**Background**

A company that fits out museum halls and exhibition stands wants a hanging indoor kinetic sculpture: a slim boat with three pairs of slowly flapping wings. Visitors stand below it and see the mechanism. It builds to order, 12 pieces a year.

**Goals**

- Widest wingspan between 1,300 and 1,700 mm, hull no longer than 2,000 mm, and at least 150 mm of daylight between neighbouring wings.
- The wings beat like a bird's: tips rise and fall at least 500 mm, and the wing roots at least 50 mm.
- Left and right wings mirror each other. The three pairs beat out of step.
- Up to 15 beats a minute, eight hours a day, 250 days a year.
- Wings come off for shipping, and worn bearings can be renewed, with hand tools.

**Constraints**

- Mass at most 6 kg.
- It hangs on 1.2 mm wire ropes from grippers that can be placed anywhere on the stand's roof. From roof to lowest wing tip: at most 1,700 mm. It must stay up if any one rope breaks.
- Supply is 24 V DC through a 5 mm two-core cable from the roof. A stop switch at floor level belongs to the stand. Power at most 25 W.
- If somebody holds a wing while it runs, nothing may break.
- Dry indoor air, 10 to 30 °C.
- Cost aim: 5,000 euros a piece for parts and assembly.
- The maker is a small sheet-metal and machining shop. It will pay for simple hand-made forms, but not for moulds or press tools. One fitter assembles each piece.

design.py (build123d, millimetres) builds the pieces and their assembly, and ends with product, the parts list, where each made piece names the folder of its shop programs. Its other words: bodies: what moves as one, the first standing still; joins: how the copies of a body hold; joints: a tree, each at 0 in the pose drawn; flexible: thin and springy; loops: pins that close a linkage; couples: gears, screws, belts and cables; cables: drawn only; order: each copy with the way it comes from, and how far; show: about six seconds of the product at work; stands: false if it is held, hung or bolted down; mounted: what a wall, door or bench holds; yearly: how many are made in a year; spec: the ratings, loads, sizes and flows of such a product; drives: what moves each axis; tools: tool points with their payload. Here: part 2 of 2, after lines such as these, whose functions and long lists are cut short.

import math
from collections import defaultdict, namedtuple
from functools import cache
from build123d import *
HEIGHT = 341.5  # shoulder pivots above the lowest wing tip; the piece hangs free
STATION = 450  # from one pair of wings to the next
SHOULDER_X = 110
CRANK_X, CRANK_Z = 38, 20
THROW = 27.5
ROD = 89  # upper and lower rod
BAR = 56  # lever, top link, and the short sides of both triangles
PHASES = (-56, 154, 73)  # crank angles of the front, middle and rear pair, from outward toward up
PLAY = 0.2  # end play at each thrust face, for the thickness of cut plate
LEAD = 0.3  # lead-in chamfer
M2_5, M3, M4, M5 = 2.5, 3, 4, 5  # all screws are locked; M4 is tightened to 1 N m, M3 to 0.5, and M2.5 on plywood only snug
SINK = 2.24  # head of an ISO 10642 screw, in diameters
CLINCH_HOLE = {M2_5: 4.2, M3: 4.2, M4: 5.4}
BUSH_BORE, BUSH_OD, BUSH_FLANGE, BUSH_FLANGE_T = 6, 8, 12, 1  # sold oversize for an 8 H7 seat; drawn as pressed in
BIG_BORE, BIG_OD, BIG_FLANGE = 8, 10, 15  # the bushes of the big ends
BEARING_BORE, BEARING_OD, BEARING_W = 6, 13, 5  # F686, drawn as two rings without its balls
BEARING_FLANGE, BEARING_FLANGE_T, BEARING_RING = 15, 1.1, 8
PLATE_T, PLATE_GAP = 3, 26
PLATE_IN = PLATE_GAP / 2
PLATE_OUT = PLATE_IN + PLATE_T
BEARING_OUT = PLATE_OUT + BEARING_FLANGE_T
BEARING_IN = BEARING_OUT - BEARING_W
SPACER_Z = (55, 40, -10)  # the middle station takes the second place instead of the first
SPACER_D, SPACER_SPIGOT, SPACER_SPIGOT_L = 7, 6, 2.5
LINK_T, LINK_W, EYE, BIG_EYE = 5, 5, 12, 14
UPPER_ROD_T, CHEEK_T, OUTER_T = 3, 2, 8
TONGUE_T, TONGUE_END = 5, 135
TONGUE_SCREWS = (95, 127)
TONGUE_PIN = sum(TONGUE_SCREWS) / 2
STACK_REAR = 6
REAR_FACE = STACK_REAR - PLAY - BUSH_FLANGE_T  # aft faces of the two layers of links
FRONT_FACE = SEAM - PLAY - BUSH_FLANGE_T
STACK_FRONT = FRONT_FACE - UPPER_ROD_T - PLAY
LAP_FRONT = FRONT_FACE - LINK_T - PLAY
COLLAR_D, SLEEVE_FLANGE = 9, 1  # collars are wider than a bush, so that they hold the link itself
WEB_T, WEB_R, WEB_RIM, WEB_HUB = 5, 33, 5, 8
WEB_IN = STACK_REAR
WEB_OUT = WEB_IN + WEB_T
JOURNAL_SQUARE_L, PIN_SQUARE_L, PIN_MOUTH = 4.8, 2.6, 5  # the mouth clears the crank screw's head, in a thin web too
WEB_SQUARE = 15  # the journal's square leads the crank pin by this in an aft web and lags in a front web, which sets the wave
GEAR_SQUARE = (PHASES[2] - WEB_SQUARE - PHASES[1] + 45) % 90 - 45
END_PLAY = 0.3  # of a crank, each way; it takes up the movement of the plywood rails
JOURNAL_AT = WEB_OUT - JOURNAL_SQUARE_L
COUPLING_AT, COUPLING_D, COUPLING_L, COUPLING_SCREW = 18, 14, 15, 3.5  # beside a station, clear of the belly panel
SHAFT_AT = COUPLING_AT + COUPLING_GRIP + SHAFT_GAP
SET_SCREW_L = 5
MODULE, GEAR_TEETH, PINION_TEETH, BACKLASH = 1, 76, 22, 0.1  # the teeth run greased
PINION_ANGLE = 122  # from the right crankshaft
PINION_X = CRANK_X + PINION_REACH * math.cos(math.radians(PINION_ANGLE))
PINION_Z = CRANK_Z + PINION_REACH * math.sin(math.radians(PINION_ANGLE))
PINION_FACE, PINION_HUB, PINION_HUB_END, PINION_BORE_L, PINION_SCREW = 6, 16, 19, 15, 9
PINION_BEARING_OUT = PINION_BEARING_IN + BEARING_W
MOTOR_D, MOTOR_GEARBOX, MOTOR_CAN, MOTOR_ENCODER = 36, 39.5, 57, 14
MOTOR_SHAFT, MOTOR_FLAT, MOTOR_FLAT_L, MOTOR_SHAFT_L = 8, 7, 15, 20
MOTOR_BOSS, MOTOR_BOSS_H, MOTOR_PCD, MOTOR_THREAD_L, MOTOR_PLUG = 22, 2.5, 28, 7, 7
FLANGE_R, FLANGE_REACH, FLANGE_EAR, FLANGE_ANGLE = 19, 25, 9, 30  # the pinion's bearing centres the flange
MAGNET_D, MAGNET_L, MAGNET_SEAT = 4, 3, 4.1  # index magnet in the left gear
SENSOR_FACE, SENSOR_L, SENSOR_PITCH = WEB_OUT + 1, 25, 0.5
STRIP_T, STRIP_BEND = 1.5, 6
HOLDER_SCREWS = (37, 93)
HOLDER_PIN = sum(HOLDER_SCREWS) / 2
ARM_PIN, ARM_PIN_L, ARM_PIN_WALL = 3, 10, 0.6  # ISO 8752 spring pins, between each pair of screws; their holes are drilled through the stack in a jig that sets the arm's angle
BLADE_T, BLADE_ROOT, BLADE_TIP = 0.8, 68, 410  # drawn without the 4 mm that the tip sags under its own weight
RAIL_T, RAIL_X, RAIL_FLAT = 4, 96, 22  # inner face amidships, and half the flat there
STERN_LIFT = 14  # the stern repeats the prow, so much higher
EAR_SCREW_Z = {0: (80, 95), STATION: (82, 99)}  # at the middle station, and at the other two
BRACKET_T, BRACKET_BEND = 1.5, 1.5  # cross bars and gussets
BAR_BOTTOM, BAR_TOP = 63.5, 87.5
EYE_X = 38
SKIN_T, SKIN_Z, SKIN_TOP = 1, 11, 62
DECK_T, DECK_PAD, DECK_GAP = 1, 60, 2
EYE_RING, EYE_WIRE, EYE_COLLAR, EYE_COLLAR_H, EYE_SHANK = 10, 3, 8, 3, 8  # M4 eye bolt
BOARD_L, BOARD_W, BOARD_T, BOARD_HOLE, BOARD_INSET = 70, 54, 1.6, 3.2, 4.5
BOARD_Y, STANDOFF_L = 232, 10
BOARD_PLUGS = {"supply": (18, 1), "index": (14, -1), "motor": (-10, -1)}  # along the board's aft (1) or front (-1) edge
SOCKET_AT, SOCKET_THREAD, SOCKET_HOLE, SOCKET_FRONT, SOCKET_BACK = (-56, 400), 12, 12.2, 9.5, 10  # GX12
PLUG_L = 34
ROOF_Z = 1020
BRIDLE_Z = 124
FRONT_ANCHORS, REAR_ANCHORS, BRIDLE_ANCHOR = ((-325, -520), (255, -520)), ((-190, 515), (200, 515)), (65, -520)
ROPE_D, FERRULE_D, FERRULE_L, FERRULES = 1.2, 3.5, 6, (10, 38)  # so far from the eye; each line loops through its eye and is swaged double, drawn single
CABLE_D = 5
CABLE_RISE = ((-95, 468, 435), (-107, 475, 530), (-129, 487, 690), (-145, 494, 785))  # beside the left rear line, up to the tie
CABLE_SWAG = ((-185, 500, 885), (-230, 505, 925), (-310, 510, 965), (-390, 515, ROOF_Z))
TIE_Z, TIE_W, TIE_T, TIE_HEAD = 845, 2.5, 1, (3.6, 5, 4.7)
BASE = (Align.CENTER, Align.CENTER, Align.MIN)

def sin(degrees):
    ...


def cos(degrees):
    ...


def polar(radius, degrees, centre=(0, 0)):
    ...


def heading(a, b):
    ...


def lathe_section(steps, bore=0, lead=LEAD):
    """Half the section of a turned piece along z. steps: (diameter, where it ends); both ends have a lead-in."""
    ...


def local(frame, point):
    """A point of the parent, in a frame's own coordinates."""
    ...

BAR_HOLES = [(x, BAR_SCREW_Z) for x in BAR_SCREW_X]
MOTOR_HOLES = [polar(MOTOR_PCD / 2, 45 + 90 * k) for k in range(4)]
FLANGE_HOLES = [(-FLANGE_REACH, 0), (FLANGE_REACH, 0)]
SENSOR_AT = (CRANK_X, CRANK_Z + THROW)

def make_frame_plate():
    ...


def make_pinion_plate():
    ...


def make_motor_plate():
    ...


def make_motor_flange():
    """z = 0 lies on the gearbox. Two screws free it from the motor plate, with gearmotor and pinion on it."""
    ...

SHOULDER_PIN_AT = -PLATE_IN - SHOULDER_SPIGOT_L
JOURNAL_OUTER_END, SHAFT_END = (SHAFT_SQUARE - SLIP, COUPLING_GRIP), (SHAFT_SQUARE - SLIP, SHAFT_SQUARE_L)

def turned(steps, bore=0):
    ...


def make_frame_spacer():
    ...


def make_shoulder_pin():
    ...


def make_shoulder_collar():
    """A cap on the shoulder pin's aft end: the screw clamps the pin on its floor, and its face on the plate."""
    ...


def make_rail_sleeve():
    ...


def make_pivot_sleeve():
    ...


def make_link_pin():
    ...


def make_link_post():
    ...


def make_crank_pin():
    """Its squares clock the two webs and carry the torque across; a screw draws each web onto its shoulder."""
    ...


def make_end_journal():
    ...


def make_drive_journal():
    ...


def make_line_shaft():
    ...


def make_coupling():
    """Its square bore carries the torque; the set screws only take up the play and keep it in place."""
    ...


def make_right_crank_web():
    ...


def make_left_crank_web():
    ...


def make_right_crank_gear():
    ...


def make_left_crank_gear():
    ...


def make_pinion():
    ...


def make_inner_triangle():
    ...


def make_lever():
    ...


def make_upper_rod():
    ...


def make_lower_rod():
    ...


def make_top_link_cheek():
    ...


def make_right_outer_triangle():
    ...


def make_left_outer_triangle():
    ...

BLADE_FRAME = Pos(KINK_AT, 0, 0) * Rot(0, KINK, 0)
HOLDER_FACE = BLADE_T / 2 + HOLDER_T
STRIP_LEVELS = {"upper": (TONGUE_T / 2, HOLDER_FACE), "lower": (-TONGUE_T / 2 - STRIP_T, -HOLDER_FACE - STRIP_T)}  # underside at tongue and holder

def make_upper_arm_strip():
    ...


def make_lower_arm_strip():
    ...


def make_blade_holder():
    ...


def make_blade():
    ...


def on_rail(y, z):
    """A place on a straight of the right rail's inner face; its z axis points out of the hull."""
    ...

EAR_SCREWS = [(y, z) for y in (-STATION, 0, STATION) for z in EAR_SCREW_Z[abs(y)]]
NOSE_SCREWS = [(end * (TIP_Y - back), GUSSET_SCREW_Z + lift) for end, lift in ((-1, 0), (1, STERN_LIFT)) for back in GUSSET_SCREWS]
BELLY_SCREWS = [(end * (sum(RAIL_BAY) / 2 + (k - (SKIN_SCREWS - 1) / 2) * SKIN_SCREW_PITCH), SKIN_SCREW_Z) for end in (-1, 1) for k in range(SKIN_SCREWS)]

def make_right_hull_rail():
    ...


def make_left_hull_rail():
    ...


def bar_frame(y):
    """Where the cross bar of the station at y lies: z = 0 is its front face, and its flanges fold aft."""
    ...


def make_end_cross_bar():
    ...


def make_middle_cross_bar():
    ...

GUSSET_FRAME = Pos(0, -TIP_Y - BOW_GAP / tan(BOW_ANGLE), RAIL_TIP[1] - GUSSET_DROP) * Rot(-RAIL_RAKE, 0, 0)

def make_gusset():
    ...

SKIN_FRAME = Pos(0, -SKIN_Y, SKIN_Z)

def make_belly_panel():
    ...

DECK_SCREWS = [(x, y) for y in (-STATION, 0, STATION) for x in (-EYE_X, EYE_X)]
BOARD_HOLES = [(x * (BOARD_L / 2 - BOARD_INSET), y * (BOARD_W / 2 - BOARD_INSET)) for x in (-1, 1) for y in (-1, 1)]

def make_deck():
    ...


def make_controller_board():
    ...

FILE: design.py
# ======================================================================== Bought parts
def screw(kind, d, length):
    """kind: button (ISO 7380), cap (ISO 4762), sunk (ISO 10642) or set (ISO 4026)."""
    r, tip = d / 2, 0.12 * d
    head, top, key = {
        "button": ([(r, 0), (0.95 * d, 0), (0.95 * d, 0.08 * d)], 0.55 * d, {M2_5: 1.5, M3: 2, M4: 2.5}),
        "cap": ([(r, 0), (2.75, 0), (2.75, d - LEAD), (2.75 - LEAD, d)], d, {M3: 2.5}),
        "sunk": ([(r, r - SINK * r), (SINK * r, 0)], 0, {M3: 2, M4: 2.5}),
        "set": ([(r, 0)], 0, {M4: 2}),
    }[kind]
    with BuildPart() as part:
        with BuildSketch(Plane.XZ):
            with BuildLine():
                Polyline((0, top), (0, -length), (r - tip, -length), (r, tip - length), *head)
                if kind == "button":
                    RadiusArc(head[-1], (0.4 * d, top), -d)
                Line((0.4 * d, top) if kind == "button" else head[-1], (0, top))
            make_face()
        revolve(axis=Axis.Z)
        with BuildSketch(Plane.XY.offset(top)):
            RegularPolygon(key[d] / 2, 6, major_radius=False)
        extrude(amount=-0.37 * d, mode=Mode.SUBTRACT)
    return part.part


def hexagon(flats, height, bore):
    """A nut or a standoff."""
    with BuildPart() as part:
        with BuildSketch():
            RegularPolygon(flats / 2, 6, major_radius=False)
            Circle(bore / 2, mode=Mode.SUBTRACT)
        extrude(amount=height)
    return part.part


def clinch_nut(d):
    body, height = {M2_5: (6.3, 1.5), M3: (6.3, 1.5), M4: (7.9, 2)}[d]
    with BuildPart() as nut:
        Cylinder(body / 2, height, align=BASE)
        with Locations((0, 0, -0.9)):
            Cylinder(CLINCH_HOLE[d] / 2, 0.9, align=BASE)
        Hole(d / 2)
    return nut.part


def flanged_bush(length, bore=BUSH_BORE, outside=BUSH_OD, flange=BUSH_FLANGE):
    """The flange stands on z = 0."""
    with BuildPart() as bush:
        with Locations((0, 0, BUSH_FLANGE_T - length)):
            Cylinder(outside / 2, length, align=BASE)
        chamfer(bush.edges().sort_by(Axis.Z)[0], LEAD)
        Cylinder(flange / 2, BUSH_FLANGE_T, align=BASE)
        Hole(bore / 2)
    return bush.part


def make_spring_pin():
    """Its middle is the origin, and its slot faces along the arm, in the line of the load."""
    with BuildPart() as pin:
        Cylinder(ARM_PIN / 2, ARM_PIN_L)
        chamfer(pin.edges().filter_by(GeomType.CIRCLE), ARM_PIN_WALL, ARM_PIN_WALL / 2)
        Hole(ARM_PIN / 2 - ARM_PIN_WALL)
        Box(ARM_PIN, 0.36, ARM_PIN_L, align=(Align.MIN, Align.CENTER, Align.CENTER), mode=Mode.SUBTRACT)
    return pin.part


def make_cable_tie():
    """Drawn tight round the cable and one line, which run along z."""
    inside = (CABLE_D + ROPE_D) / 2
    with BuildPart() as tie:
        Cylinder(inside + TIE_T, TIE_W)
        with Locations((inside, 0)):
            Box(*TIE_HEAD, align=(Align.MIN, Align.CENTER, Align.CENTER))
        Hole(inside)
    return tie.part


def make_bearing_outer_ring():
    with BuildPart() as ring:
        Cylinder(BEARING_OD / 2, BEARING_W, align=BASE)
        with Locations((0, 0, BEARING_W - BEARING_FLANGE_T)):
            Cylinder(BEARING_FLANGE / 2, BEARING_FLANGE_T, align=BASE)
        Hole(BEARING_RING / 2 + PLAY)
        with Locations((0, 0, 0), (0, 0, BEARING_W)):
            Cylinder(BEARING_OD / 2 - 1, 2 * LEAD, mode=Mode.SUBTRACT)  # the shields lie below the faces
    return ring.part


def make_bearing_inner_ring():
    with BuildPart() as ring:
        Cylinder(BEARING_RING / 2, BEARING_W, align=BASE)
        Hole(BEARING_BORE / 2)
    return ring.part


def make_motor_gearbox():
    with BuildPart() as box:
        with Locations((0, 0, -MOTOR_GEARBOX)):
            Cylinder(MOTOR_D / 2, MOTOR_GEARBOX, align=BASE)
        chamfer(box.edges().filter_by(GeomType.CIRCLE), 0.4)
        Cylinder(MOTOR_BOSS / 2, MOTOR_BOSS_H, align=BASE)
        with Locations(*MOTOR_HOLES):
            Cylinder(M3 / 2, 2 * MOTOR_THREAD_L, mode=Mode.SUBTRACT)
        Cylinder(MOTOR_SHAFT / 2 + PLAY, 2 * MOTOR_THREAD_L, mode=Mode.SUBTRACT)
    return box.part


MOTOR_END = MOTOR_GEARBOX + MOTOR_CAN + MOTOR_ENCODER


def make_motor_can():
    with BuildPart() as can:
        with Locations((0, 0, -MOTOR_GEARBOX - MOTOR_CAN)):
            Cylinder(MOTOR_D / 2 - PLAY, MOTOR_CAN, align=BASE)
        fillet(can.edges().group_by(Axis.Z)[0], 1)
        with Locations((0, 0, -MOTOR_END)):
            Cylinder(0.45 * MOTOR_D, MOTOR_ENCODER, align=BASE)  # encoder under its cap
        with Locations((0, MOTOR_PLUG, -MOTOR_END - 2)):
            Box(15, 5, 5)  # keyed six-way socket
            with Locations((0, 0, -1)):
                Box(13, 3.6, 4, mode=Mode.SUBTRACT)
    return can.part


def make_motor_shaft():
    with BuildPart() as shaft:
        with Locations((0, 0, -MOTOR_THREAD_L)):
            Cylinder(MOTOR_SHAFT / 2, MOTOR_SHAFT_L + MOTOR_THREAD_L, align=BASE)
        chamfer(shaft.edges().group_by(Axis.Z)[-1], 0.4)
        with Locations((MOTOR_FLAT, 0, MOTOR_SHAFT_L - MOTOR_FLAT_L)):
            Box(MOTOR_SHAFT, MOTOR_SHAFT, MOTOR_FLAT_L, align=BASE, mode=Mode.SUBTRACT)
    return shaft.part


def make_eye_bolt():
    with BuildPart() as eye:
        Cylinder(EYE_COLLAR / 2, EYE_COLLAR_H, align=BASE)
        with Locations((0, 0, -EYE_SHANK)):
            Cylinder(M4 / 2, EYE_SHANK, align=BASE)
        with Locations((0, 0, EYE_COLLAR_H + EYE_RING / 2 + 0.5)):
            Torus(EYE_RING / 2, EYE_WIRE / 2, rotation=(90, 0, 0))
    return eye.part


def make_supply_socket():
    with BuildPart() as socket:
        with Locations((0, 0, -6.5)):
            Cylinder(SOCKET_THREAD / 2, SOCKET_FRONT + 6.5, align=BASE)
        with Locations((0, 0, -2)):
            Cylinder(7.5, 2, align=BASE)
        with Locations((0, 0, 1)):
            Cylinder(4.8, SOCKET_FRONT, align=BASE, mode=Mode.SUBTRACT)
            with Locations((0, 4.8)):
                Box(2.2, 1.2, SOCKET_FRONT, align=BASE, mode=Mode.SUBTRACT)  # keyway
        with Locations((-2.7, 0, -SOCKET_BACK), (2.7, 0, -SOCKET_BACK)):
            Cylinder(0.5, SOCKET_BACK, align=BASE)  # solder cups
    return socket.part


def make_supply_plug():
    with BuildPart() as plug:
        revolve(lathe_section([(9.3, 2.5), (15, 12), (13, 24), (9, PLUG_L)]), Axis.Z)
        with BuildSketch(Plane.XY.offset(2.5)):
            Circle(SOCKET_THREAD / 2)
            Circle(9.3 / 2, mode=Mode.SUBTRACT)
        extrude(amount=6.5, mode=Mode.SUBTRACT)  # thread of the locking ring
        with Locations((0, 0, PLUG_L - 3.5)):
            Box(13, 5, 5)  # cable clamp
    return plug.part


# ======================================================================== Layout
def linkage(phase):
    """The pins of a right wing, as (x, z), at a crank angle."""
    shoulder, pin = (SHOULDER_X, 0), polar(THROW, phase, (CRANK_X, CRANK_Z))
    reach = math.dist(shoulder, pin)
    spread = math.degrees(math.acos((reach**2 + BAR**2 - ROD**2) / (2 * BAR * reach)))
    up, down = heading(shoulder, pin) - spread, heading(shoulder, pin) + spread
    elbow = polar(BAR, down + 90, shoulder)
    return shoulder, pin, polar(BAR, down, shoulder), elbow, polar(BAR, up, shoulder), polar(BAR, up, elbow)


def point(at, y, side=1):
    return [side * at[0], y, HEIGHT + at[1]]


def stand(at, y, angle=0, side=1, flip=1):
    """A flat piece across the hull: its x axis at an angle from outward toward up."""
    return Location(Plane(point(at, y, side), x_dir=(side * cos(angle), 0, sin(angle)), z_dir=(0, -side * flip, 0)))


def axial(at, y, way, side=1, angle=0):
    """A round piece along the hull, its z axis toward the stern (1) or the prow (-1)."""
    return stand(at, y, angle, side, -side * way)


HULL = Pos(0, 0, HEIGHT)
ENDS = (Location(), Rot(0, 0, 180))  # fore and aft, or right and left
AFT, FORE, UP, DOWN = [0, 1, 0], [0, -1, 0], [0, 0, 1], [0, 0, -1]
places, bodies = defaultdict(list), defaultdict(list, hull=[])
joins, joints, loops, order, blades, eyes = [], [], [], [], [], []


def put(piece, place, body="hull"):
    """Places a copy, and gives its name."""
    places[piece].append(place)
    name = f"{piece}-{len(places[piece])}"
    bodies[body].append(name)
    return name


def step(copies, way=None, travel=30):
    copies = [copies] if isinstance(copies, str) else list(copies)
    return {"put": copies, "from": list(way), "travel": travel} if way else {"put": copies}


def group(name, *steps):
    """Builds something aside, and gives the name by which it goes in."""
    order.append({"group": name, "steps": list(steps)})
    return "@" + name


def axis_of(place, way=1):
    return list(Plane(place).z_dir * way)


def pressed(piece, place, into, body="hull"):
    name = put(piece, place, body)
    joins.append([name, into, "press"])
    return name


def hinge(name, on, moves, at):
    joints.append({"name": name, "type": "hinge", "on": on, "moves": moves, "at": at, "axis": FORE})


def bearing(place, plate, body):
    """An F686 in a plate; the place's z axis points toward its flange."""
    return [pressed("Bearing outer ring", place, plate), put("Bearing inner ring", place, body)]


def lay_web(name, y, way, side, phase, crank):
    """The front (-1) or aft (1) web of a crank, into which its journal is pressed on the bench; gives it as a group."""
    axle, geared = (CRANK_X, CRANK_Z), y == 0 and way > 0
    angle = phase + (GEAR_SQUARE if geared else way * WEB_SQUARE)
    piece = f"{'Right' if side > 0 else 'Left'} crank {'gear' if geared else 'web'}"
    web = put(piece, stand(axle, y + way * (WEB_IN + WEB_T / 2), angle, side, way) * Pos(0, 0, -WEB_T / 2), crank)
    journal = pressed("End journal" if way * y > 0 else "Drive journal", axial(axle, y + way * JOURNAL_AT, way, side, angle), web, crank)
    steps = [step(web), step(journal, [0, way, 0], 10)]
    if geared and side < 0:
        magnet = put("Index magnet", axial(polar(-THROW, phase, axle), y + WEB_OUT - MAGNET_L, 1, side), crank)
        joins.append([magnet, web, "glue"])
        steps.append(step(magnet, AFT, 10))
    return group(f"{name} {'aft' if way > 0 else 'front'} web", *steps)


def lay_wing(name, y, side, phase, crank):
    """Crank, links and wing of one side of a station. Gives the linkage as a group, and the steps that fit the wing."""
    shoulder, pin, heel, elbow, top, peak = linkage(phase)
    inner, lever, upper, lower, link, wing = (f"{name} {part}" for part in ("inner triangle", "lever", "upper rod", "lower rod", "top link", "wing"))

    def bushed(piece, body, a, b, face, thickness, *eyes_at):
        copy = put(piece, stand(a, y + face - thickness / 2, b, side), body)
        bushes = [pressed(bush, axial(at, y + face, 1, side), copy, body) for bush, at in eyes_at]
        return copy, group(body + " with bushes", step(copy), step(bushes, AFT, 15))

    webs = {way: lay_web(name, y, way, side, phase, crank) for way in (-1, 1)}
    crank_pin = put("Crank pin", axial(pin, y - WEB_IN - PIN_SQUARE_L, 1, side, phase), crank)
    crank_screws = {way: put("Crank screw, thread lock", axial(pin, y + way * WEB_OUT, way, side), crank) for way in webs}
    _, upper_set = bushed("Upper rod", upper, pin, heading(pin, top), FRONT_FACE, UPPER_ROD_T, ("Big end bush", pin), ("Short bush", top))
    _, lower_set = bushed("Lower rod", lower, pin, heading(pin, heel), REAR_FACE, LINK_T, ("Big end bush", pin))
    _, inner_set = bushed("Inner triangle", inner, shoulder, heading(shoulder, heel), FRONT_FACE, LINK_T, ("Bush", shoulder), ("Bush", heel), ("Bush", elbow))
    _, lever_set = bushed("Lever", lever, shoulder, heading(shoulder, top), REAR_FACE, LINK_T, ("Bush", shoulder), ("Bush", top))
    tilt = heading(elbow, peak) - 90
    outer, outer_set = bushed("Right outer triangle" if side > 0 else "Left outer triangle", wing, elbow, tilt, REAR_FACE, OUTER_T, ("Long bush", peak))
    laps = ((heel, lower), (elbow, wing))
    sleeves = [put("Pivot sleeve", axial(at, y + LAP_FRONT - SLEEVE_FLANGE, 1, side), body) for at, body in laps]
    lap_screws = [put("Pivot screw, thread lock", axial(at, y + LAP_FRONT - SLEEVE_FLANGE, -1, side), body) for at, body in laps]
    cheeks = [put("Top link cheek", stand(top, y + at, heading(top, peak), side), link) for at in (STACK_FRONT - CHEEK_T / 2, STACK_REAR + CHEEK_T / 2)]
    post = pressed("Link post", axial(polar(BAR / 2, heading(top, peak), top), y + STACK_FRONT - CHEEK_T, 1, side), cheeks[0], link)
    joins.append([post, cheeks[1], "press"])
    pins = [put("Link pin", axial(at, y + STACK_FRONT, 1, side), link) for at in (top, peak)]
    front_screws = [put("Cheek screw, thread lock", axial(at, y + STACK_FRONT - CHEEK_T, -1, side), link) for at in (top, peak)]
    rear_screws = [put("Cheek screw, thread lock", axial(at, y + STACK_REAR + CHEEK_T, 1, side), link) for at in (top, peak)]
    fork = group(link + " fork", step(cheeks[0]), step(post, AFT, 15), step(pins, AFT, 15), step(front_screws, FORE, 15))
    steps = [step(webs[-1]), step(crank_pin, AFT), step(crank_screws[-1], FORE, 15), step(upper_set, AFT), step(lower_set, AFT)]
    steps += [step(webs[1], AFT), step(crank_screws[1], AFT, 15)]  # tightened with both journals lying in V-blocks
    steps += [step(inner_set, FORE), step(lever_set, AFT), step(outer_set, AFT), step(sleeves, FORE, 15), step(lap_screws, FORE, 15)]
    steps += [step(fork, FORE), step(cheeks[1], AFT), step(rear_screws, AFT, 15)]

    # Only the big ends turn all round. The loops, not stops, bound the other four: shoulder and lever rock through 72 degrees,
    # elbow and top pin through 117. None of them can be moved alone, so they are listed without a range
    hinge(f"{name} shoulder", "hull", inner, point(shoulder, y, side))
    hinge(f"{name} lever pivot", "hull", lever, point(shoulder, y, side))
    hinge(f"{name} elbow", inner, wing, point(elbow, y, side))
    hinge(f"{name} top pin", lever, link, point(top, y, side))
    hinge(f"{name} upper big end", crank, upper, point(pin, y, side))
    hinge(f"{name} lower big end", crank, lower, point(pin, y, side))
    for pair, at in (((lower, inner), heel), ((upper, link), top), ((link, wing), peak)):
        loops.append({"between": list(pair), "at": point(at, y, side), "axis": FORE})

    arm = stand(elbow, y + REAR_FACE - OUTER_T / 2, tilt, side) * Rot(-90, 0, 0)
    root, over = arm * BLADE_FRAME, Rot(180, 0, 0)
    strips = [put(f"{which.title()} arm strip", arm * Pos(0, 0, level[0]), wing) for which, level in STRIP_LEVELS.items()]
    holders = [put("Blade holder", root * Pos(0, 0, z), wing) for z in (BLADE_T / 2, -HOLDER_FACE)]
    blade = put("Blade", root * Pos(0, 0, -BLADE_T / 2), wing)
    blades.append((blade, list((root * Pos(BLADE_TIP, 0, 0)).position)))
    grip, clamp = TONGUE_T / 2 + STRIP_T, HOLDER_FACE + STRIP_T
    holder_screws = [put("Holder screw, nylon patch", root * Pos(u, 0, -clamp) * over, wing) for u in HOLDER_SCREWS]
    holder_nuts = [put("Arm nut", root * Pos(u, 0, clamp), wing) for u in HOLDER_SCREWS]
    arm_screws = [put("Arm screw, thread lock", arm * Pos(u, 0, grip), wing) for u in TONGUE_SCREWS]
    arm_nuts = [put("Arm nut", arm * Pos(u, 0, -grip) * over, wing) for u in TONGUE_SCREWS]
    tongue_pin = pressed("Arm pin", arm * Pos(TONGUE_PIN, 0), outer, wing)
    holder_pin = put("Arm pin", root * Pos(HOLDER_PIN, 0), wing)
    joins.extend([spring_pin, strip, "press"] for spring_pin in (tongue_pin, holder_pin) for strip in strips)
    stack = [step(copy, axis_of(root), 20) for copy in (holders[1], blade, holders[0], strips[0], holder_pin)]
    oar = group(wing + " blade and arm", step(strips[1]), *stack, step(holder_screws, axis_of(root, -1), 20), step(holder_nuts, axis_of(root), 10))
    fitting = [step(oar, Plane(arm).x_dir, 60), step(tongue_pin, axis_of(arm), 15), step(arm_screws, axis_of(arm), 15), step(arm_nuts, axis_of(arm, -1), 10)]
    return group(name + " linkage", *steps), fitting


MOTOR_FRAME = axial((PINION_X, PINION_Z), PLATE_OUT + PLATE_T, -1, angle=FLANGE_ANGLE)


def lay_drive():
    """The drive unit and the index sensor, which go onto the closed middle station from aft; gives their steps."""
    at, gear_pitch, pinion_pitch = (PINION_X, PINION_Z), 360 / GEAR_TEETH, 360 / PINION_TEETH
    meshed = PINION_ANGLE + 180 - (0.5 - (PINION_ANGLE - PHASES[1] - GEAR_SQUARE) / gear_pitch) * pinion_pitch
    angle = 90 + (meshed - 90) % pinion_pitch  # the set screw points up
    motor = [put("Motor gearbox", MOTOR_FRAME), put("Motor with encoder", MOTOR_FRAME), put("Motor shaft", axial(at, PLATE_OUT + PLATE_T, -1, angle=angle), "motor")]
    flange = put("Motor flange", MOTOR_FRAME)
    motor_screws = [put("Motor screw, thread lock", MOTOR_FRAME * Pos(*hole, PLATE_T)) for hole in MOTOR_HOLES]
    flange_screws = [put("Flange screw, thread lock", MOTOR_FRAME * Pos(*hole) * Rot(180, 0, 0)) for hole in FLANGE_HOLES]
    seat = axial(at, WEB_OUT, -1, angle=angle)
    pinion = put("Pinion", seat, "motor")
    grub = seat * Pos(MOTOR_FLAT - MOTOR_SHAFT / 2 + SET_SCREW_L, 0, PINION_SCREW) * Rot(0, 90, 0)
    set_screw = put("Set screw, thread lock", grub, "motor")
    sensor = put("Index sensor", axial(SENSOR_AT, SENSOR_FACE, 1, -1))
    nut = put("Sensor nut", axial(SENSOR_AT, PLATE_OUT, 1, -1))
    hinge("motor", "hull", "motor", point(at, PLATE_OUT + PLATE_T))
    unit = group("drive unit", step(motor), step(flange, FORE), step(motor_screws, FORE, 15), step(pinion, FORE), step(set_screw, axis_of(grub), 10))
    return [step(unit, AFT, 40), step(flange_screws, AFT, 15), step(sensor, AFT), step(nut, AFT)]


def shaft_angle(bay):
    """Where the set screws of a bay's couplings point: downward, onto a side of the square."""
    return (PHASES[0] + WEB_SQUARE if bay < 0 else PHASES[2] - WEB_SQUARE) % 90 - 180


CRANKS = {1: "right crankshaft", -1: "left crankshaft"}


def lay_station(index, name):
    """One pair of wings between its two plates. Gives the station as a group, and the steps that fit its wings."""
    y, geared = (index - 1) * STATION, index == 1
    kinds = {-1: "Pinion plate", 1: "Motor plate"} if geared else {-1: "Frame plate", 1: "Frame plate"}
    plates = {way: put(kind, stand((0, 0), y + way * PLATE_IN, side=-way)) for way, kind in kinds.items()}
    bearings = {(way, side): bearing(axial((CRANK_X, CRANK_Z), y + way * BEARING_IN, way, side), plates[way], crank) for way in plates for side, crank in CRANKS.items()}
    plate_steps = {way: [step(plates[way]), *[step(bearings[way, side], [0, way, 0], 10) for side in CRANKS]] for way in plates}
    if geared:
        plate_steps[-1].append(step(bearing(axial((PINION_X, PINION_Z), y - PINION_BEARING_OUT, 1), plates[-1], "motor"), AFT, 10))
    spacers_at, shoulder = [(0, z) for z in (SPACER_Z[geared], SPACER_Z[2])], (SHOULDER_X, 0)
    spacers = [put("Frame spacer", axial(at, y - PLATE_IN - SPACER_SPIGOT_L, 1)) for at in spacers_at]
    pins = [put("Shoulder pin", axial(shoulder, y + SHOULDER_PIN_AT, 1, side)) for side in CRANKS]
    collars = [put("Shoulder collar", axial(shoulder, y + STACK_REAR, 1, side)) for side in CRANKS]
    screws = {
        way: [put("Frame screw, thread lock", axial(at, y + way * PLATE_OUT, way)) for at in spacers_at] + [put("Shoulder screw, thread lock", axial(shoulder, y + way * PLATE_OUT, way, side)) for side in CRANKS]
        for way in plates
    }
    linkages, fittings = [], []
    for side, crank in CRANKS.items():
        links, fitting = lay_wing(f"{name} {crank.split()[0]}", y, side, PHASES[index], crank)
        linkages.append(step(links, AFT, 60))
        fittings += fitting
    way = 1 if index == 2 else -1  # the cross bar lies on the plate toward the nearer end
    turn = HULL * ENDS[index == 2]
    bar = put("Middle cross bar" if geared else "End cross bar", turn * bar_frame(-abs(y)))
    nuts = [pressed("Deck clinch nut", HULL * Pos(x, y, BAR_TOP - BRACKET_T) * Rot(180, 0, 0), bar) for x in (-EYE_X, EYE_X)]
    bar_set = group(name + " cross bar", step(bar), step(nuts, DOWN, 5), *clinched("Clinch nut", bar, turn, [(-abs(y), z) for z in EAR_SCREW_Z[abs(y)]], BRACKET_T))
    bar_screws = [put("Short screw, thread lock", axial(at, y + way * (PLATE_OUT + BRACKET_T), way)) for at in BAR_HOLES]
    rear = group(name + " aft plate", *plate_steps[1])
    steps = [*plate_steps[-1], step(spacers + pins, AFT), step(screws[-1], FORE, 15), *linkages, step(collars, AFT), step(rear, AFT, 50), step(screws[1], AFT, 15)]
    steps += [step(bar_set, UP, 40), step(bar_screws, [0, way, 0], 10)]
    if geared:
        steps += lay_drive()
    else:
        seats = {crank: axial((CRANK_X, CRANK_Z), y + way * (BEARING_OUT + END_PLAY), way, side) for side, crank in CRANKS.items()}
        steps.append(step([put("Frame screw, thread lock", seat, crank) for crank, seat in seats.items()], [0, way, 0], 15))  # they close the end journals
    return group(name + " station", *steps), fittings


def lay_shafts(bay):
    """The two line shafts of the fore (-1) or aft (1) bay. Gives the steps that slide them on, and those that lock their couplings."""
    sliding, locking = [], []
    for side, crank in CRANKS.items():
        seat = lambda along: axial((CRANK_X, CRANK_Z), bay * along, bay, side, shaft_angle(bay))
        inboard, outboard = seat(COUPLING_AT), seat(STATION - COUPLING_AT - COUPLING_L)
        sliding += [step(put(piece, place, crank), [0, bay, 0]) for piece, place in (("Coupling", inboard), ("Line shaft", seat(SHAFT_AT)), ("Coupling", outboard))]
        top = JOURNAL_OUTER_END[0] / 2 + SET_SCREW_L
        grubs = [coupling * Pos(top, 0, COUPLING_L / 2 + way * COUPLING_SCREW) * Rot(0, 90, 0) for coupling in (inboard, outboard) for way in (-1, 1)]
        locking.append(step([put("Set screw, thread lock", grub, crank) for grub in grubs], axis_of(grubs[0]), 10))
    return sliding, locking


def clinched(nut, sheet, turn, screws, thickness):
    """Presses nuts into both walls of a sheet piece, behind the rails' screws; gives the steps."""
    steps = []
    for side, end in zip((1, -1), ENDS):
        seats = [turn * end * on_rail(side * y, z) * Pos(0, 0, -thickness) * Rot(180, 0, 0) for y, z in screws]
        steps.append(step([pressed(nut, seat, sheet) for seat in seats], axis_of(seats[0]), 3))
    return steps


BOARD_FRAME = HULL * Pos(0, BOARD_Y, BAR_TOP - STANDOFF_L) * Rot(0, 180, 0)
SOCKET_FRAME = HULL * Pos(*SOCKET_AT, BAR_TOP)


def lay_deck():
    deck = put("Deck", HULL * Pos(0, 0, BAR_TOP))
    feet = [BOARD_FRAME * Pos(*at) for at in BOARD_HOLES]
    standoffs = [put("Standoff", foot * Rot(180, 0, 0)) for foot in feet]
    above = [put("Short screw, thread lock", foot * Rot(180, 0, 0) * Pos(0, 0, STANDOFF_L + DECK_T)) for foot in feet]
    below = [put("Short screw, thread lock", foot * Pos(0, 0, BOARD_T)) for foot in feet]
    socket, nut = put("Supply socket", SOCKET_FRAME), put("Socket nut", SOCKET_FRAME * Pos(0, 0, DECK_T))
    board = put("Controller board", BOARD_FRAME)
    return group("deck", step(deck), step(standoffs, DOWN), step(above, UP, 10), step(board, DOWN), step(below, DOWN, 10), step(socket, DOWN), step(nut, UP, 15))


EYE_TOP = BAR_TOP + DECK_T + EYE_COLLAR_H + EYE_RING + EYE_WIRE / 2
BRIDLE = (0, -STATION, BRIDLE_Z)
BRIDLE_LEGS = [((x, -STATION, EYE_TOP), BRIDLE) for x in (-EYE_X, EYE_X)]
BRIDLE_LINE = (BRIDLE, (*BRIDLE_ANCHOR, ROOF_Z))
LINES = [((x, y, EYE_TOP), (*anchor, ROOF_Z)) for y, anchors in ((-STATION, FRONT_ANCHORS), (STATION, REAR_ANCHORS)) for x, anchor in zip((-EYE_X, EYE_X), anchors)]


def lay_ferrules():
    for (start, end), distances in [*[(line, FERRULES) for line in LINES], (BRIDLE_LINE, (0,))]:
        line = HULL * Location(Plane(start, z_dir=Vector(end) - Vector(start)))
        order.append(step([put("Rope ferrule", line * Pos(0, 0, along)) for along in distances], axis_of(line), 10))


def lay_tie():
    """Ties the cable to the left rear line; gives the point at which the cable passes through the tie."""
    eye, anchor = (Vector(end) for end in LINES[2])
    line = anchor - eye
    ahead = line.cross(Vector(-1, 0, 0)).normalized()
    frame = Location(Plane(eye + line * (TIE_Z - eye.Z) / line.Z + ahead * CABLE_D / 2, x_dir=ahead, z_dir=line))
    order.append({"put": [put("Cable tie", HULL * frame)], "in_place": "tied"})
    return tuple((frame * Pos(ROPE_D / 2, 0)).position)

def through_rail(piece, side, holes, proud=0, turn=Location()):
    """Puts a piece into each of these holes of a rail, from outside."""
    by_way = defaultdict(list)
    for y, z in holes:
        seat = HULL * ENDS[side < 0] * on_rail(side * y, z) * Pos(0, 0, RAIL_T + proud)
        by_way[tuple(round(v, 6) for v in axis_of(seat))].append(put(piece, seat * turn))
    order.extend(step(copies, way, 15) for way, copies in by_way.items())


def lay_hull():
    for side, crank in CRANKS.items():
        hinge(crank, "hull", crank, point((CRANK_X, CRANK_Z), 0, side))
    stations, fittings = zip(*[lay_station(index, name) for index, name in enumerate(("front", "middle", "rear"))])
    deck = lay_deck()
    shells = []
    for name, end, lift in zip(("fore", "aft"), ENDS, (0, STERN_LIFT)):
        for piece, turn, frame, screws, thickness in (
            ("Belly panel", HULL * end, SKIN_FRAME, BELLY_SCREWS, SKIN_T),
            ("Gusset", HULL * end * Pos(0, 0, lift), GUSSET_FRAME, NOSE_SCREWS, BRACKET_T),
        ):
            sheet = put(piece, turn * frame)
            nuts = clinched("Skin clinch nut", sheet, turn, [(y, z) for y, z in screws if y < 0], thickness)
            shells.append(group(f"{name} {piece.lower()}", step(sheet), *nuts))
    # The stations stand in a cradle until the rails have set their spacing; only then are the couplings, with every crank pushed forward, and the deck made fast.
    order.append(step(stations[1]))
    set_screws = []
    for bay in (-1, 1):
        sliding, locking = lay_shafts(bay)
        order.extend([*sliding, step(stations[1 + bay], [0, bay, 0], 40)])
        set_screws += locking
    for side in (1, -1):
        order.append(step(put("Right hull rail" if side > 0 else "Left hull rail", HULL), UP, 100))
        through_rail("Rail sleeve", side, EAR_SCREWS, SLEEVE_FLANGE, Rot(180, 0, 0))
        through_rail("Rail screw, thread lock", side, EAR_SCREWS, SLEEVE_FLANGE)
        if side > 0:
            order.extend(step(shell, DOWN, 80) for shell in shells)
        through_rail("Skin screw, thread lock", side, NOSE_SCREWS + BELLY_SCREWS)
    order.extend([*set_screws, step(deck, UP, 60)])
    eyes.extend(put("Eye bolt, thread lock", HULL * Pos(x, y, BAR_TOP + DECK_T)) for x, y in DECK_SCREWS if y)
    order.append(step(eyes + [put("Frame screw, thread lock", HULL * Pos(x, y, BAR_TOP + DECK_T)) for x, y in DECK_SCREWS if not y], UP, 15))
    for fitting in fittings:
        order.extend(fitting)
    order.append(step(put("Supply plug", SOCKET_FRAME * Pos(0, 0, 1)), UP, 15))


lay_hull()
lay_ferrules()
CABLE_WAY = (*CABLE_RISE, lay_tie(), *CABLE_SWAG)

if __name__ == "__main__":

    def copies(piece, shape):
        return [place * shape for place in places[piece]]

    assembly = Compound(children=[
        *copies("Frame plate", make_frame_plate()),  # Frame plate
        *copies("Pinion plate", make_pinion_plate()),  # Pinion plate
        *copies("Motor plate", make_motor_plate()),  # Motor plate
        *copies("Motor flange", make_motor_flange()),  # Motor flange
        *copies("Frame spacer", make_frame_spacer()),  # Frame spacer
        *copies("Shoulder pin", make_shoulder_pin()),  # Shoulder pin
        *copies("Shoulder collar", make_shoulder_collar()),  # Shoulder collar
        *copies("End cross bar", make_end_cross_bar()),  # End cross bar
        *copies("Middle cross bar", make_middle_cross_bar()),  # Middle cross bar
        *copies("Right hull rail", make_right_hull_rail()),  # Right hull rail
        *copies("Left hull rail", make_left_hull_rail()),  # Left hull rail
        *copies("Rail sleeve", make_rail_sleeve()),  # Rail sleeve
        *copies("Gusset", make_gusset()),  # Gusset
        *copies("Belly panel", make_belly_panel()),  # Belly panel
        *copies("Deck", make_deck()),  # Deck
        *copies("Controller board", make_controller_board()),  # Controller board
        *copies("Pinion", make_pinion()),  # Pinion
        *copies("Right crank gear", make_right_crank_gear()),  # Right crank gear
        *copies("Left crank gear", make_left_crank_gear()),  # Left crank gear
        *copies("Right crank web", make_right_crank_web()),  # Right crank web
        *copies("Left crank web", make_left_crank_web()),  # Left crank web
        *copies("Crank pin", make_crank_pin()),  # Crank pin
        *copies("Line shaft", make_line_shaft()),  # Line shaft
        *copies("Drive journal", make_drive_journal()),  # Drive journal
        *copies("End journal", make_end_journal()),  # End journal
        *copies("Coupling", make_coupling()),  # Coupling
        *copies("Upper rod", make_upper_rod()),  # Upper rod
        *copies("Lower rod", make_lower_rod()),  # Lower rod
        *copies("Inner triangle", make_inner_triangle()),  # Inner triangle
        *copies("Lever", make_lever()),  # Lever
        *copies("Top link cheek", make_top_link_cheek()),  # Top link cheek
        *copies("Link post", make_link_post()),  # Link post
        *copies("Link pin", make_link_pin()),  # Link pin
        *copies("Pivot sleeve", make_pivot_sleeve()),  # Pivot sleeve
        *copies("Right outer triangle", make_right_outer_triangle()),  # Right outer triangle
        *copies("Left outer triangle", make_left_outer_triangle()),  # Left outer triangle
        *copies("Upper arm strip", make_upper_arm_strip()),  # Upper arm strip
        *copies("Lower arm strip", make_lower_arm_strip()),  # Lower arm strip
        *copies("Blade holder", make_blade_holder()),  # Blade holder
        *copies("Blade", make_blade()),  # Blade
        *copies("Motor gearbox", make_motor_gearbox()),  # Motor gearbox
        *copies("Motor with encoder", make_motor_can()),  # Motor with encoder
        *copies("Motor shaft", make_motor_shaft()),  # Motor shaft
        *copies("Bearing outer ring", make_bearing_outer_ring()),  # Bearing outer ring
        *copies("Bearing inner ring", make_bearing_inner_ring()),  # Bearing inner ring
        *copies("Short bush", flanged_bush(4)),  # Short bush
        *copies("Bush", flanged_bush(6)),  # Bush
        *copies("Long bush", flanged_bush(10)),  # Long bush
        *copies("Big end bush", flanged_bush(5.5, BIG_BORE, BIG_OD, BIG_FLANGE)),  # Big end bush
        *copies("Index sensor", turned([(M5, SENSOR_L)])),  # Index sensor
        *copies("Sensor nut", hexagon(8, 2.5, M5)),  # Sensor nut
        *copies("Index magnet", turned([(MAGNET_D, MAGNET_L)])),  # Index magnet
        *copies("Supply socket", make_supply_socket()),  # Supply socket
        *copies("Socket nut", hexagon(14, 2, SOCKET_THREAD)),  # Socket nut
        *copies("Supply plug", make_supply_plug()),  # Supply plug
        *copies("Standoff", hexagon(5.5, STANDOFF_L, M3)),  # Standoff
        *copies("Eye bolt, thread lock", make_eye_bolt()),  # Eye bolt, thread lock
        *copies("Rope ferrule", turned([(FERRULE_D, FERRULE_L)], ROPE_D)),  # Rope ferrule
        *copies("Cable tie", make_cable_tie()),  # Cable tie
        *copies("Arm pin", make_spring_pin()),  # Arm pin
        *copies("Clinch nut", clinch_nut(M3)),  # Clinch nut
        *copies("Skin clinch nut", clinch_nut(M2_5)),  # Skin clinch nut
        *copies("Deck clinch nut", clinch_nut(M4)),  # Deck clinch nut
        *copies("Arm nut", hexagon(5.5, 2.4, M3)),  # Arm nut
        *copies("Pivot screw, thread lock", screw("button", M4, 12)),  # Pivot screw, thread lock
        *copies("Cheek screw, thread lock", screw("button", M4, 6)),  # Cheek screw, thread lock
        *copies("Frame screw, thread lock", screw("button", M4, 6)),  # Frame screw, thread lock
        *copies("Shoulder screw, thread lock", screw("sunk", M4, 10)),  # Shoulder screw, thread lock
        *copies("Crank screw, thread lock", screw("sunk", M4, 10)),  # Crank screw, thread lock
        *copies("Set screw, thread lock", screw("set", M4, SET_SCREW_L)),  # Set screw, thread lock
        *copies("Motor screw, thread lock", screw("sunk", M3, 8)),  # Motor screw, thread lock
        *copies("Flange screw, thread lock", screw("button", M3, 6)),  # Flange screw, thread lock
        *copies("Short screw, thread lock", screw("button", M3, 5)),  # Short screw, thread lock
        *copies("Skin screw, thread lock", screw("button", M2_5, 8)),  # Skin screw, thread lock
        *copies("Rail screw, thread lock", screw("cap", M3, 10)),  # Rail screw, thread lock
        *copies("Arm screw, thread lock", screw("button", M3, 12)),  # Arm screw, thread lock
        *copies("Holder screw, nylon patch", screw("button", M3, 12)),  # Holder screw, nylon patch
    ])


# ======================================================================== Product
def made(name, material, finish, **more):
    return {name: {"folder": name.lower().replace(" ", "_"), "material": material, "finish": finish, **more}}


def thread(male, d, pitch, start, end, at=(0, 0)):
    return {"male": male, "d": d, "pitch": pitch, "from": [*at, start], "to": [*at, end]}


def run(*stops):
    """A cable's way in the hull: each stop is a point, taken from the shoulder pivots' height, and a direction."""
    return [["hull", [x, y, HEIGHT + z], list(way)] for (x, y, z), way in stops]


def rope(a, b, ferrules=()):
    way = (Vector(b) - Vector(a)).normalized()
    stops = [a, *[tuple(Vector(a) + way * (along + FERRULE_L / 2)) for along in ferrules], b]
    return {"d": ROPE_D, "finish": "stainless steel", "through": run(*[(stop, tuple(way)) for stop in stops])}


def plug_at(name):
    along, edge = BOARD_PLUGS[name]
    return (-along, BOARD_Y + edge * (BOARD_W / 2 - 5), BAR_TOP - STANDOFF_L - BOARD_T - 3)


PLATE, SHEET, STAINLESS = "aluminium 6061-T6", "aluminium 5052-H32", "stainless steel 303"
DRIVE_STEEL, HARD_PLATE = "alloy steel 42CrMo4", "aluminium 7075-T6"  # if a wing is held, one line of squares and one tongue take the whole torque
GEARMOTOR = "planetary gear motor 36 mm, 24 V, 60 rpm, 3 N m, encoder"
BALL_BEARING = "flanged ball bearing F686-2Z, 6 x 13 x 5"
SOCKET = "GX aviation connector, 12 mm panel socket, 2 pins, 125 V, 5 A"
BUSH = {"material": "filled pa6 with solid lubricant", "finish": "light grey plastic"}
MOTOR_SOCKET = local(HULL, (MOTOR_FRAME * Pos(0, MOTOR_PLUG, -MOTOR_END - 2)).position)
CABLE_SLOPES = [tuple((Vector(b) - Vector(a)).normalized()) for a, b in zip((CABLE_WAY[0], *CABLE_WAY), (*CABLE_WAY[1:], CABLE_WAY[-1]))]

product = {
    "name": "Hung indoor kinetic sculpture with three pairs of flapping wings",
    "yearly": 12,
    "pieces": {
        **made("Frame plate", PLATE, "aluminium"),
        **made("Pinion plate", PLATE, "aluminium"),
        **made("Motor plate", PLATE, "aluminium"),
        **made("Motor flange", PLATE, "aluminium"),
        **made("Frame spacer", PLATE, "aluminium"),
        **made("Shoulder pin", STAINLESS, "stainless steel"),
        **made("Shoulder collar", STAINLESS, "stainless steel"),
        **made("End cross bar", SHEET, "#a89c94 paint"),
        **made("Middle cross bar", SHEET, "#a89c94 paint"),
        **made("Right hull rail", "plywood", "beech"),
        **made("Left hull rail", "plywood", "beech"),
        **made("Rail sleeve", PLATE, "aluminium"),
        **made("Gusset", SHEET, "aluminium"),
        **made("Belly panel", SHEET, "#efe6dc paint"),
        **made("Deck", SHEET, "#6e6660 paint"),
        **made("Controller board", "FR4", "green plastic"),
        **made("Pinion", DRIVE_STEEL, "blackened steel"),
        **made("Right crank gear", DRIVE_STEEL, "blackened steel"),
        **made("Left crank gear", DRIVE_STEEL, "blackened steel"),
        **made("Right crank web", HARD_PLATE, "aluminium"),
        **made("Left crank web", HARD_PLATE, "aluminium"),
        **made("Crank pin", STAINLESS, "stainless steel"),
        **made("Line shaft", DRIVE_STEEL, "nickel"),
        **made("Drive journal", DRIVE_STEEL, "blackened steel"),
        **made("End journal", "steel C45", "blackened steel"),
        **made("Coupling", HARD_PLATE, "aluminium"),
        **made("Upper rod", PLATE, "aluminium"),
        **made("Lower rod", PLATE, "aluminium"),
        **made("Inner triangle", PLATE, "aluminium"),
        **made("Lever", PLATE, "aluminium"),
        **made("Top link cheek", PLATE, "aluminium"),
        **made("Link post", STAINLESS, "stainless steel"),
        **made("Link pin", STAINLESS, "stainless steel"),
        **made("Pivot sleeve", STAINLESS, "stainless steel"),
        **made("Right outer triangle", HARD_PLATE, "aluminium"),
        **made("Left outer triangle", HARD_PLATE, "aluminium"),
        **made("Upper arm strip", "stainless spring steel 301", "stainless steel"),
        **made("Lower arm strip", "stainless spring steel 301", "stainless steel"),
        **made("Blade holder", "bamboo", "bamboo"),
        **made("Blade", "PC", "#f7eadc plastic"),  # frosted and translucent
        "Motor gearbox": {"bought": GEARMOTOR, "material": "steel and zinc", "finish": "steel", "grams": 182, "threads": [thread(False, M3, 0.5, 0, -MOTOR_THREAD_L, at) for at in MOTOR_HOLES]},
        "Motor with encoder": {"bought": GEARMOTOR, "material": "zinc steel", "finish": "grey zinc steel", "grams": 227},
        "Motor shaft": {"bought": GEARMOTOR, "material": "steel C45", "finish": "steel", "grams": 11},
        "Bearing outer ring": {"bought": BALL_BEARING, "material": "bearing steel 100Cr6", "finish": "steel", "grams": 2.2},
        "Bearing inner ring": {"bought": BALL_BEARING, "material": "bearing steel 100Cr6", "finish": "steel", "grams": 0.8},
        "Short bush": {"bought": "flanged plain bush 6 x 8 x 4, flange 12, plastic", **BUSH, "grams": 0.22},
        "Bush": {"bought": "flanged plain bush 6 x 8 x 6, flange 12, plastic", **BUSH, "grams": 0.28},
        "Long bush": {"bought": "flanged plain bush 6 x 8 x 10, flange 12, plastic", **BUSH, "grams": 0.4},
        "Big end bush": {"bought": "flanged plain bush 8 x 10 x 5.5, flange 15, plastic", **BUSH, "grams": 0.37},
        "Index sensor": {"bought": "Hall effect proximity sensor M5 x 0.5 x 25, 5 to 24 V, NPN, with lead", "material": "stainless steel 303", "finish": "stainless steel", "grams": 3, "threads": [thread(True, M5, SENSOR_PITCH, 0, SENSOR_L)]},
        "Sensor nut": {"bought": "ISO4035 M5x0.5"},
        "Index magnet": {"bought": "MAGNET 4x3"},
        "Supply socket": {"bought": SOCKET, "material": "zinc alloy, nickel plated", "finish": "nickel", "grams": 6, "threads": [thread(True, SOCKET_THREAD, 1, 0, SOCKET_FRONT)]},
        "Socket nut": {"bought": "panel nut M12 x 1, 14 across flats", "material": "brass, nickel plated", "finish": "nickel", "grams": 1, "threads": [thread(False, SOCKET_THREAD, 1, 0, 2)]},
        "Supply plug": {"bought": "GX aviation plug GX12-2, 2 contacts, 5 mm cable, 125 V, 5 A", "material": "zinc alloy, nickel plated", "finish": "nickel", "grams": 12, "threads": [thread(False, SOCKET_THREAD, 1, 2.5, 9)]},
        "Standoff": {"bought": "brass hex spacer M3 x 10, tapped through", "material": "brass", "finish": "brass", "grams": 1.8, "threads": [thread(False, M3, 0.5, 0, STANDOFF_L)]},
        "Eye bolt, thread lock": {"bought": "eye bolt M4 x 8, 40 kg, stainless A2", "material": "stainless steel 304", "finish": "stainless steel", "grams": 4, "threads": [thread(True, M4, 0.7, 0, -EYE_SHANK)]},
        "Rope ferrule": {"bought": "aluminium swage ferrule for 1.2 mm wire rope", "material": "aluminium", "finish": "aluminium", "grams": 0.14},
        "Cable tie": {"bought": "cable tie 2.5 x 100, nylon, 80 N", "material": "pa66", "finish": "natural white nylon", "grams": 0.3, "flexible": True},
        "Arm pin": {"bought": "slotted spring pin ISO 8752 3 x 10, heavy duty, 6.32 kN", "material": "spring steel", "finish": "oiled spring steel", "grams": 0.326, "flexible": True},
        "Clinch nut": {"bought": "CLINCH M3"},
        "Skin clinch nut": {"bought": "CLINCH M2.5"},
        "Deck clinch nut": {"bought": "CLINCH M4"},
        "Arm nut": {"bought": "ISO4032 M3"},
        "Pivot screw, thread lock": {"bought": "ISO7380 M4x12", "finish": "blackened steel"},
        "Cheek screw, thread lock": {"bought": "ISO7380 M4x6", "finish": "blackened steel"},
        "Frame screw, thread lock": {"bought": "ISO7380 M4x6", "finish": "blackened steel"},
        "Shoulder screw, thread lock": {"bought": "ISO10642 M4x10", "finish": "stainless steel"},
        "Crank screw, thread lock": {"bought": "ISO10642 M4x10", "finish": "stainless steel"},
        "Set screw, thread lock": {"bought": "ISO4026 M4x5", "finish": "blackened steel"},
        "Motor screw, thread lock": {"bought": "ISO10642 M3x8"},
        "Flange screw, thread lock": {"bought": "ISO7380 M3x6", "finish": "blackened steel"},
        "Short screw, thread lock": {"bought": "ISO7380 M3x5", "finish": "blackened steel"},
        "Skin screw, thread lock": {"bought": "ISO7380 M2.5x8", "finish": "blackened steel"},
        "Rail screw, thread lock": {"bought": "ISO4762 M3x10", "finish": "stainless steel"},
        "Arm screw, thread lock": {"bought": "ISO7380 M3x12", "finish": "blackened steel"},
        "Holder screw, nylon patch": {"bought": "ISO7380 M3x12", "finish": "blackened steel"},
    },
    "bodies": dict(bodies),
    "joins": joins,
    "joints": joints,
    "loops": loops,
    "couples": [
        {"follows": "left crankshaft", "drive": "right crankshaft", "ratio": -1, "between": ["Left crank gear-1", "Right crank gear-1"]},
        {"follows": "motor", "drive": "right crankshaft", "ratio": -GEAR_TEETH / PINION_TEETH, "between": ["Pinion-1", "Right crank gear-1"]},
    ],
    # Gearmotor and gears could give 10 N m here; the bridge's current limit sets the peak. The six wings ask 0.4 N m at most.
    "drives": [{"joint": "right crankshaft", "by": ["Motor gearbox-1", "Motor shaft-1"], "rated": 3, "peak": 4.5, "speed": 90}],
    "order": order,
    "show": [{"move": {"right crankshaft": 720}, "seconds": 8, "steady": True}],
    "stands": False,
    "mounted": eyes,  # it hangs by these on its lines and is free to sway
    "tools": [{"on": blade, "at": tip, "payload_kg": 0} for blade, tip in blades],  # the wing tips; they carry nothing
    # Supply: 24 V, 2.5 A from an enclosed 60 W unit on the beam, through the latching stop switch at floor level, which cuts the drive.
    # Black cable, 2 x 0.75 mm2: supply to the GX12 plug on the deck. Red lead, 2 x 0.5 mm2: its socket to J1 on the board, fused at 2 A.
    # 24 V rail: J1 to the DRV8871 bridge, which limits the motor to 0.53 A, the peak torque. 5 V rail, 40 mA: 78M05 to the controller, encoder and index sensor.
    # Six-core lead, 0.25 mm2: J2 to the gearmotor (two cores) and its encoder (four). Grey three-core lead: J3 to the index sensor. No brake, no fan.
    "cables": [
        {"d": CABLE_D, "finish": "black rubber", "through": run(((*SOCKET_AT, BAR_TOP + 1 + PLUG_L), UP), *zip(CABLE_WAY, CABLE_SLOPES))},
        {"d": 3, "finish": "red rubber", "through": run(((*SOCKET_AT, BAR_TOP - SOCKET_BACK), DOWN), ((-46, 372, 58), (0.3, -1, 0)), (plug_at("supply"), FORE))},
        {"d": 3.5, "finish": "black rubber", "through": run((MOTOR_SOCKET, AFT), (plug_at("motor"), AFT))},
        {"d": 2.5, "finish": "grey rubber", "through": run(((-SENSOR_AT[0], SENSOR_FACE + SENSOR_L, SENSOR_AT[1]), AFT), ((-24, 110, 74), (0.2, 1, 0)), (plug_at("index"), AFT))},
        *[rope(*ends, FERRULES) for ends in LINES],
        *[rope(*ends) for ends in (*BRIDLE_LEGS, BRIDLE_LINE)],
    ],
    "spec": {"grams": 4300, "volts": 24, "watts": 25},
}
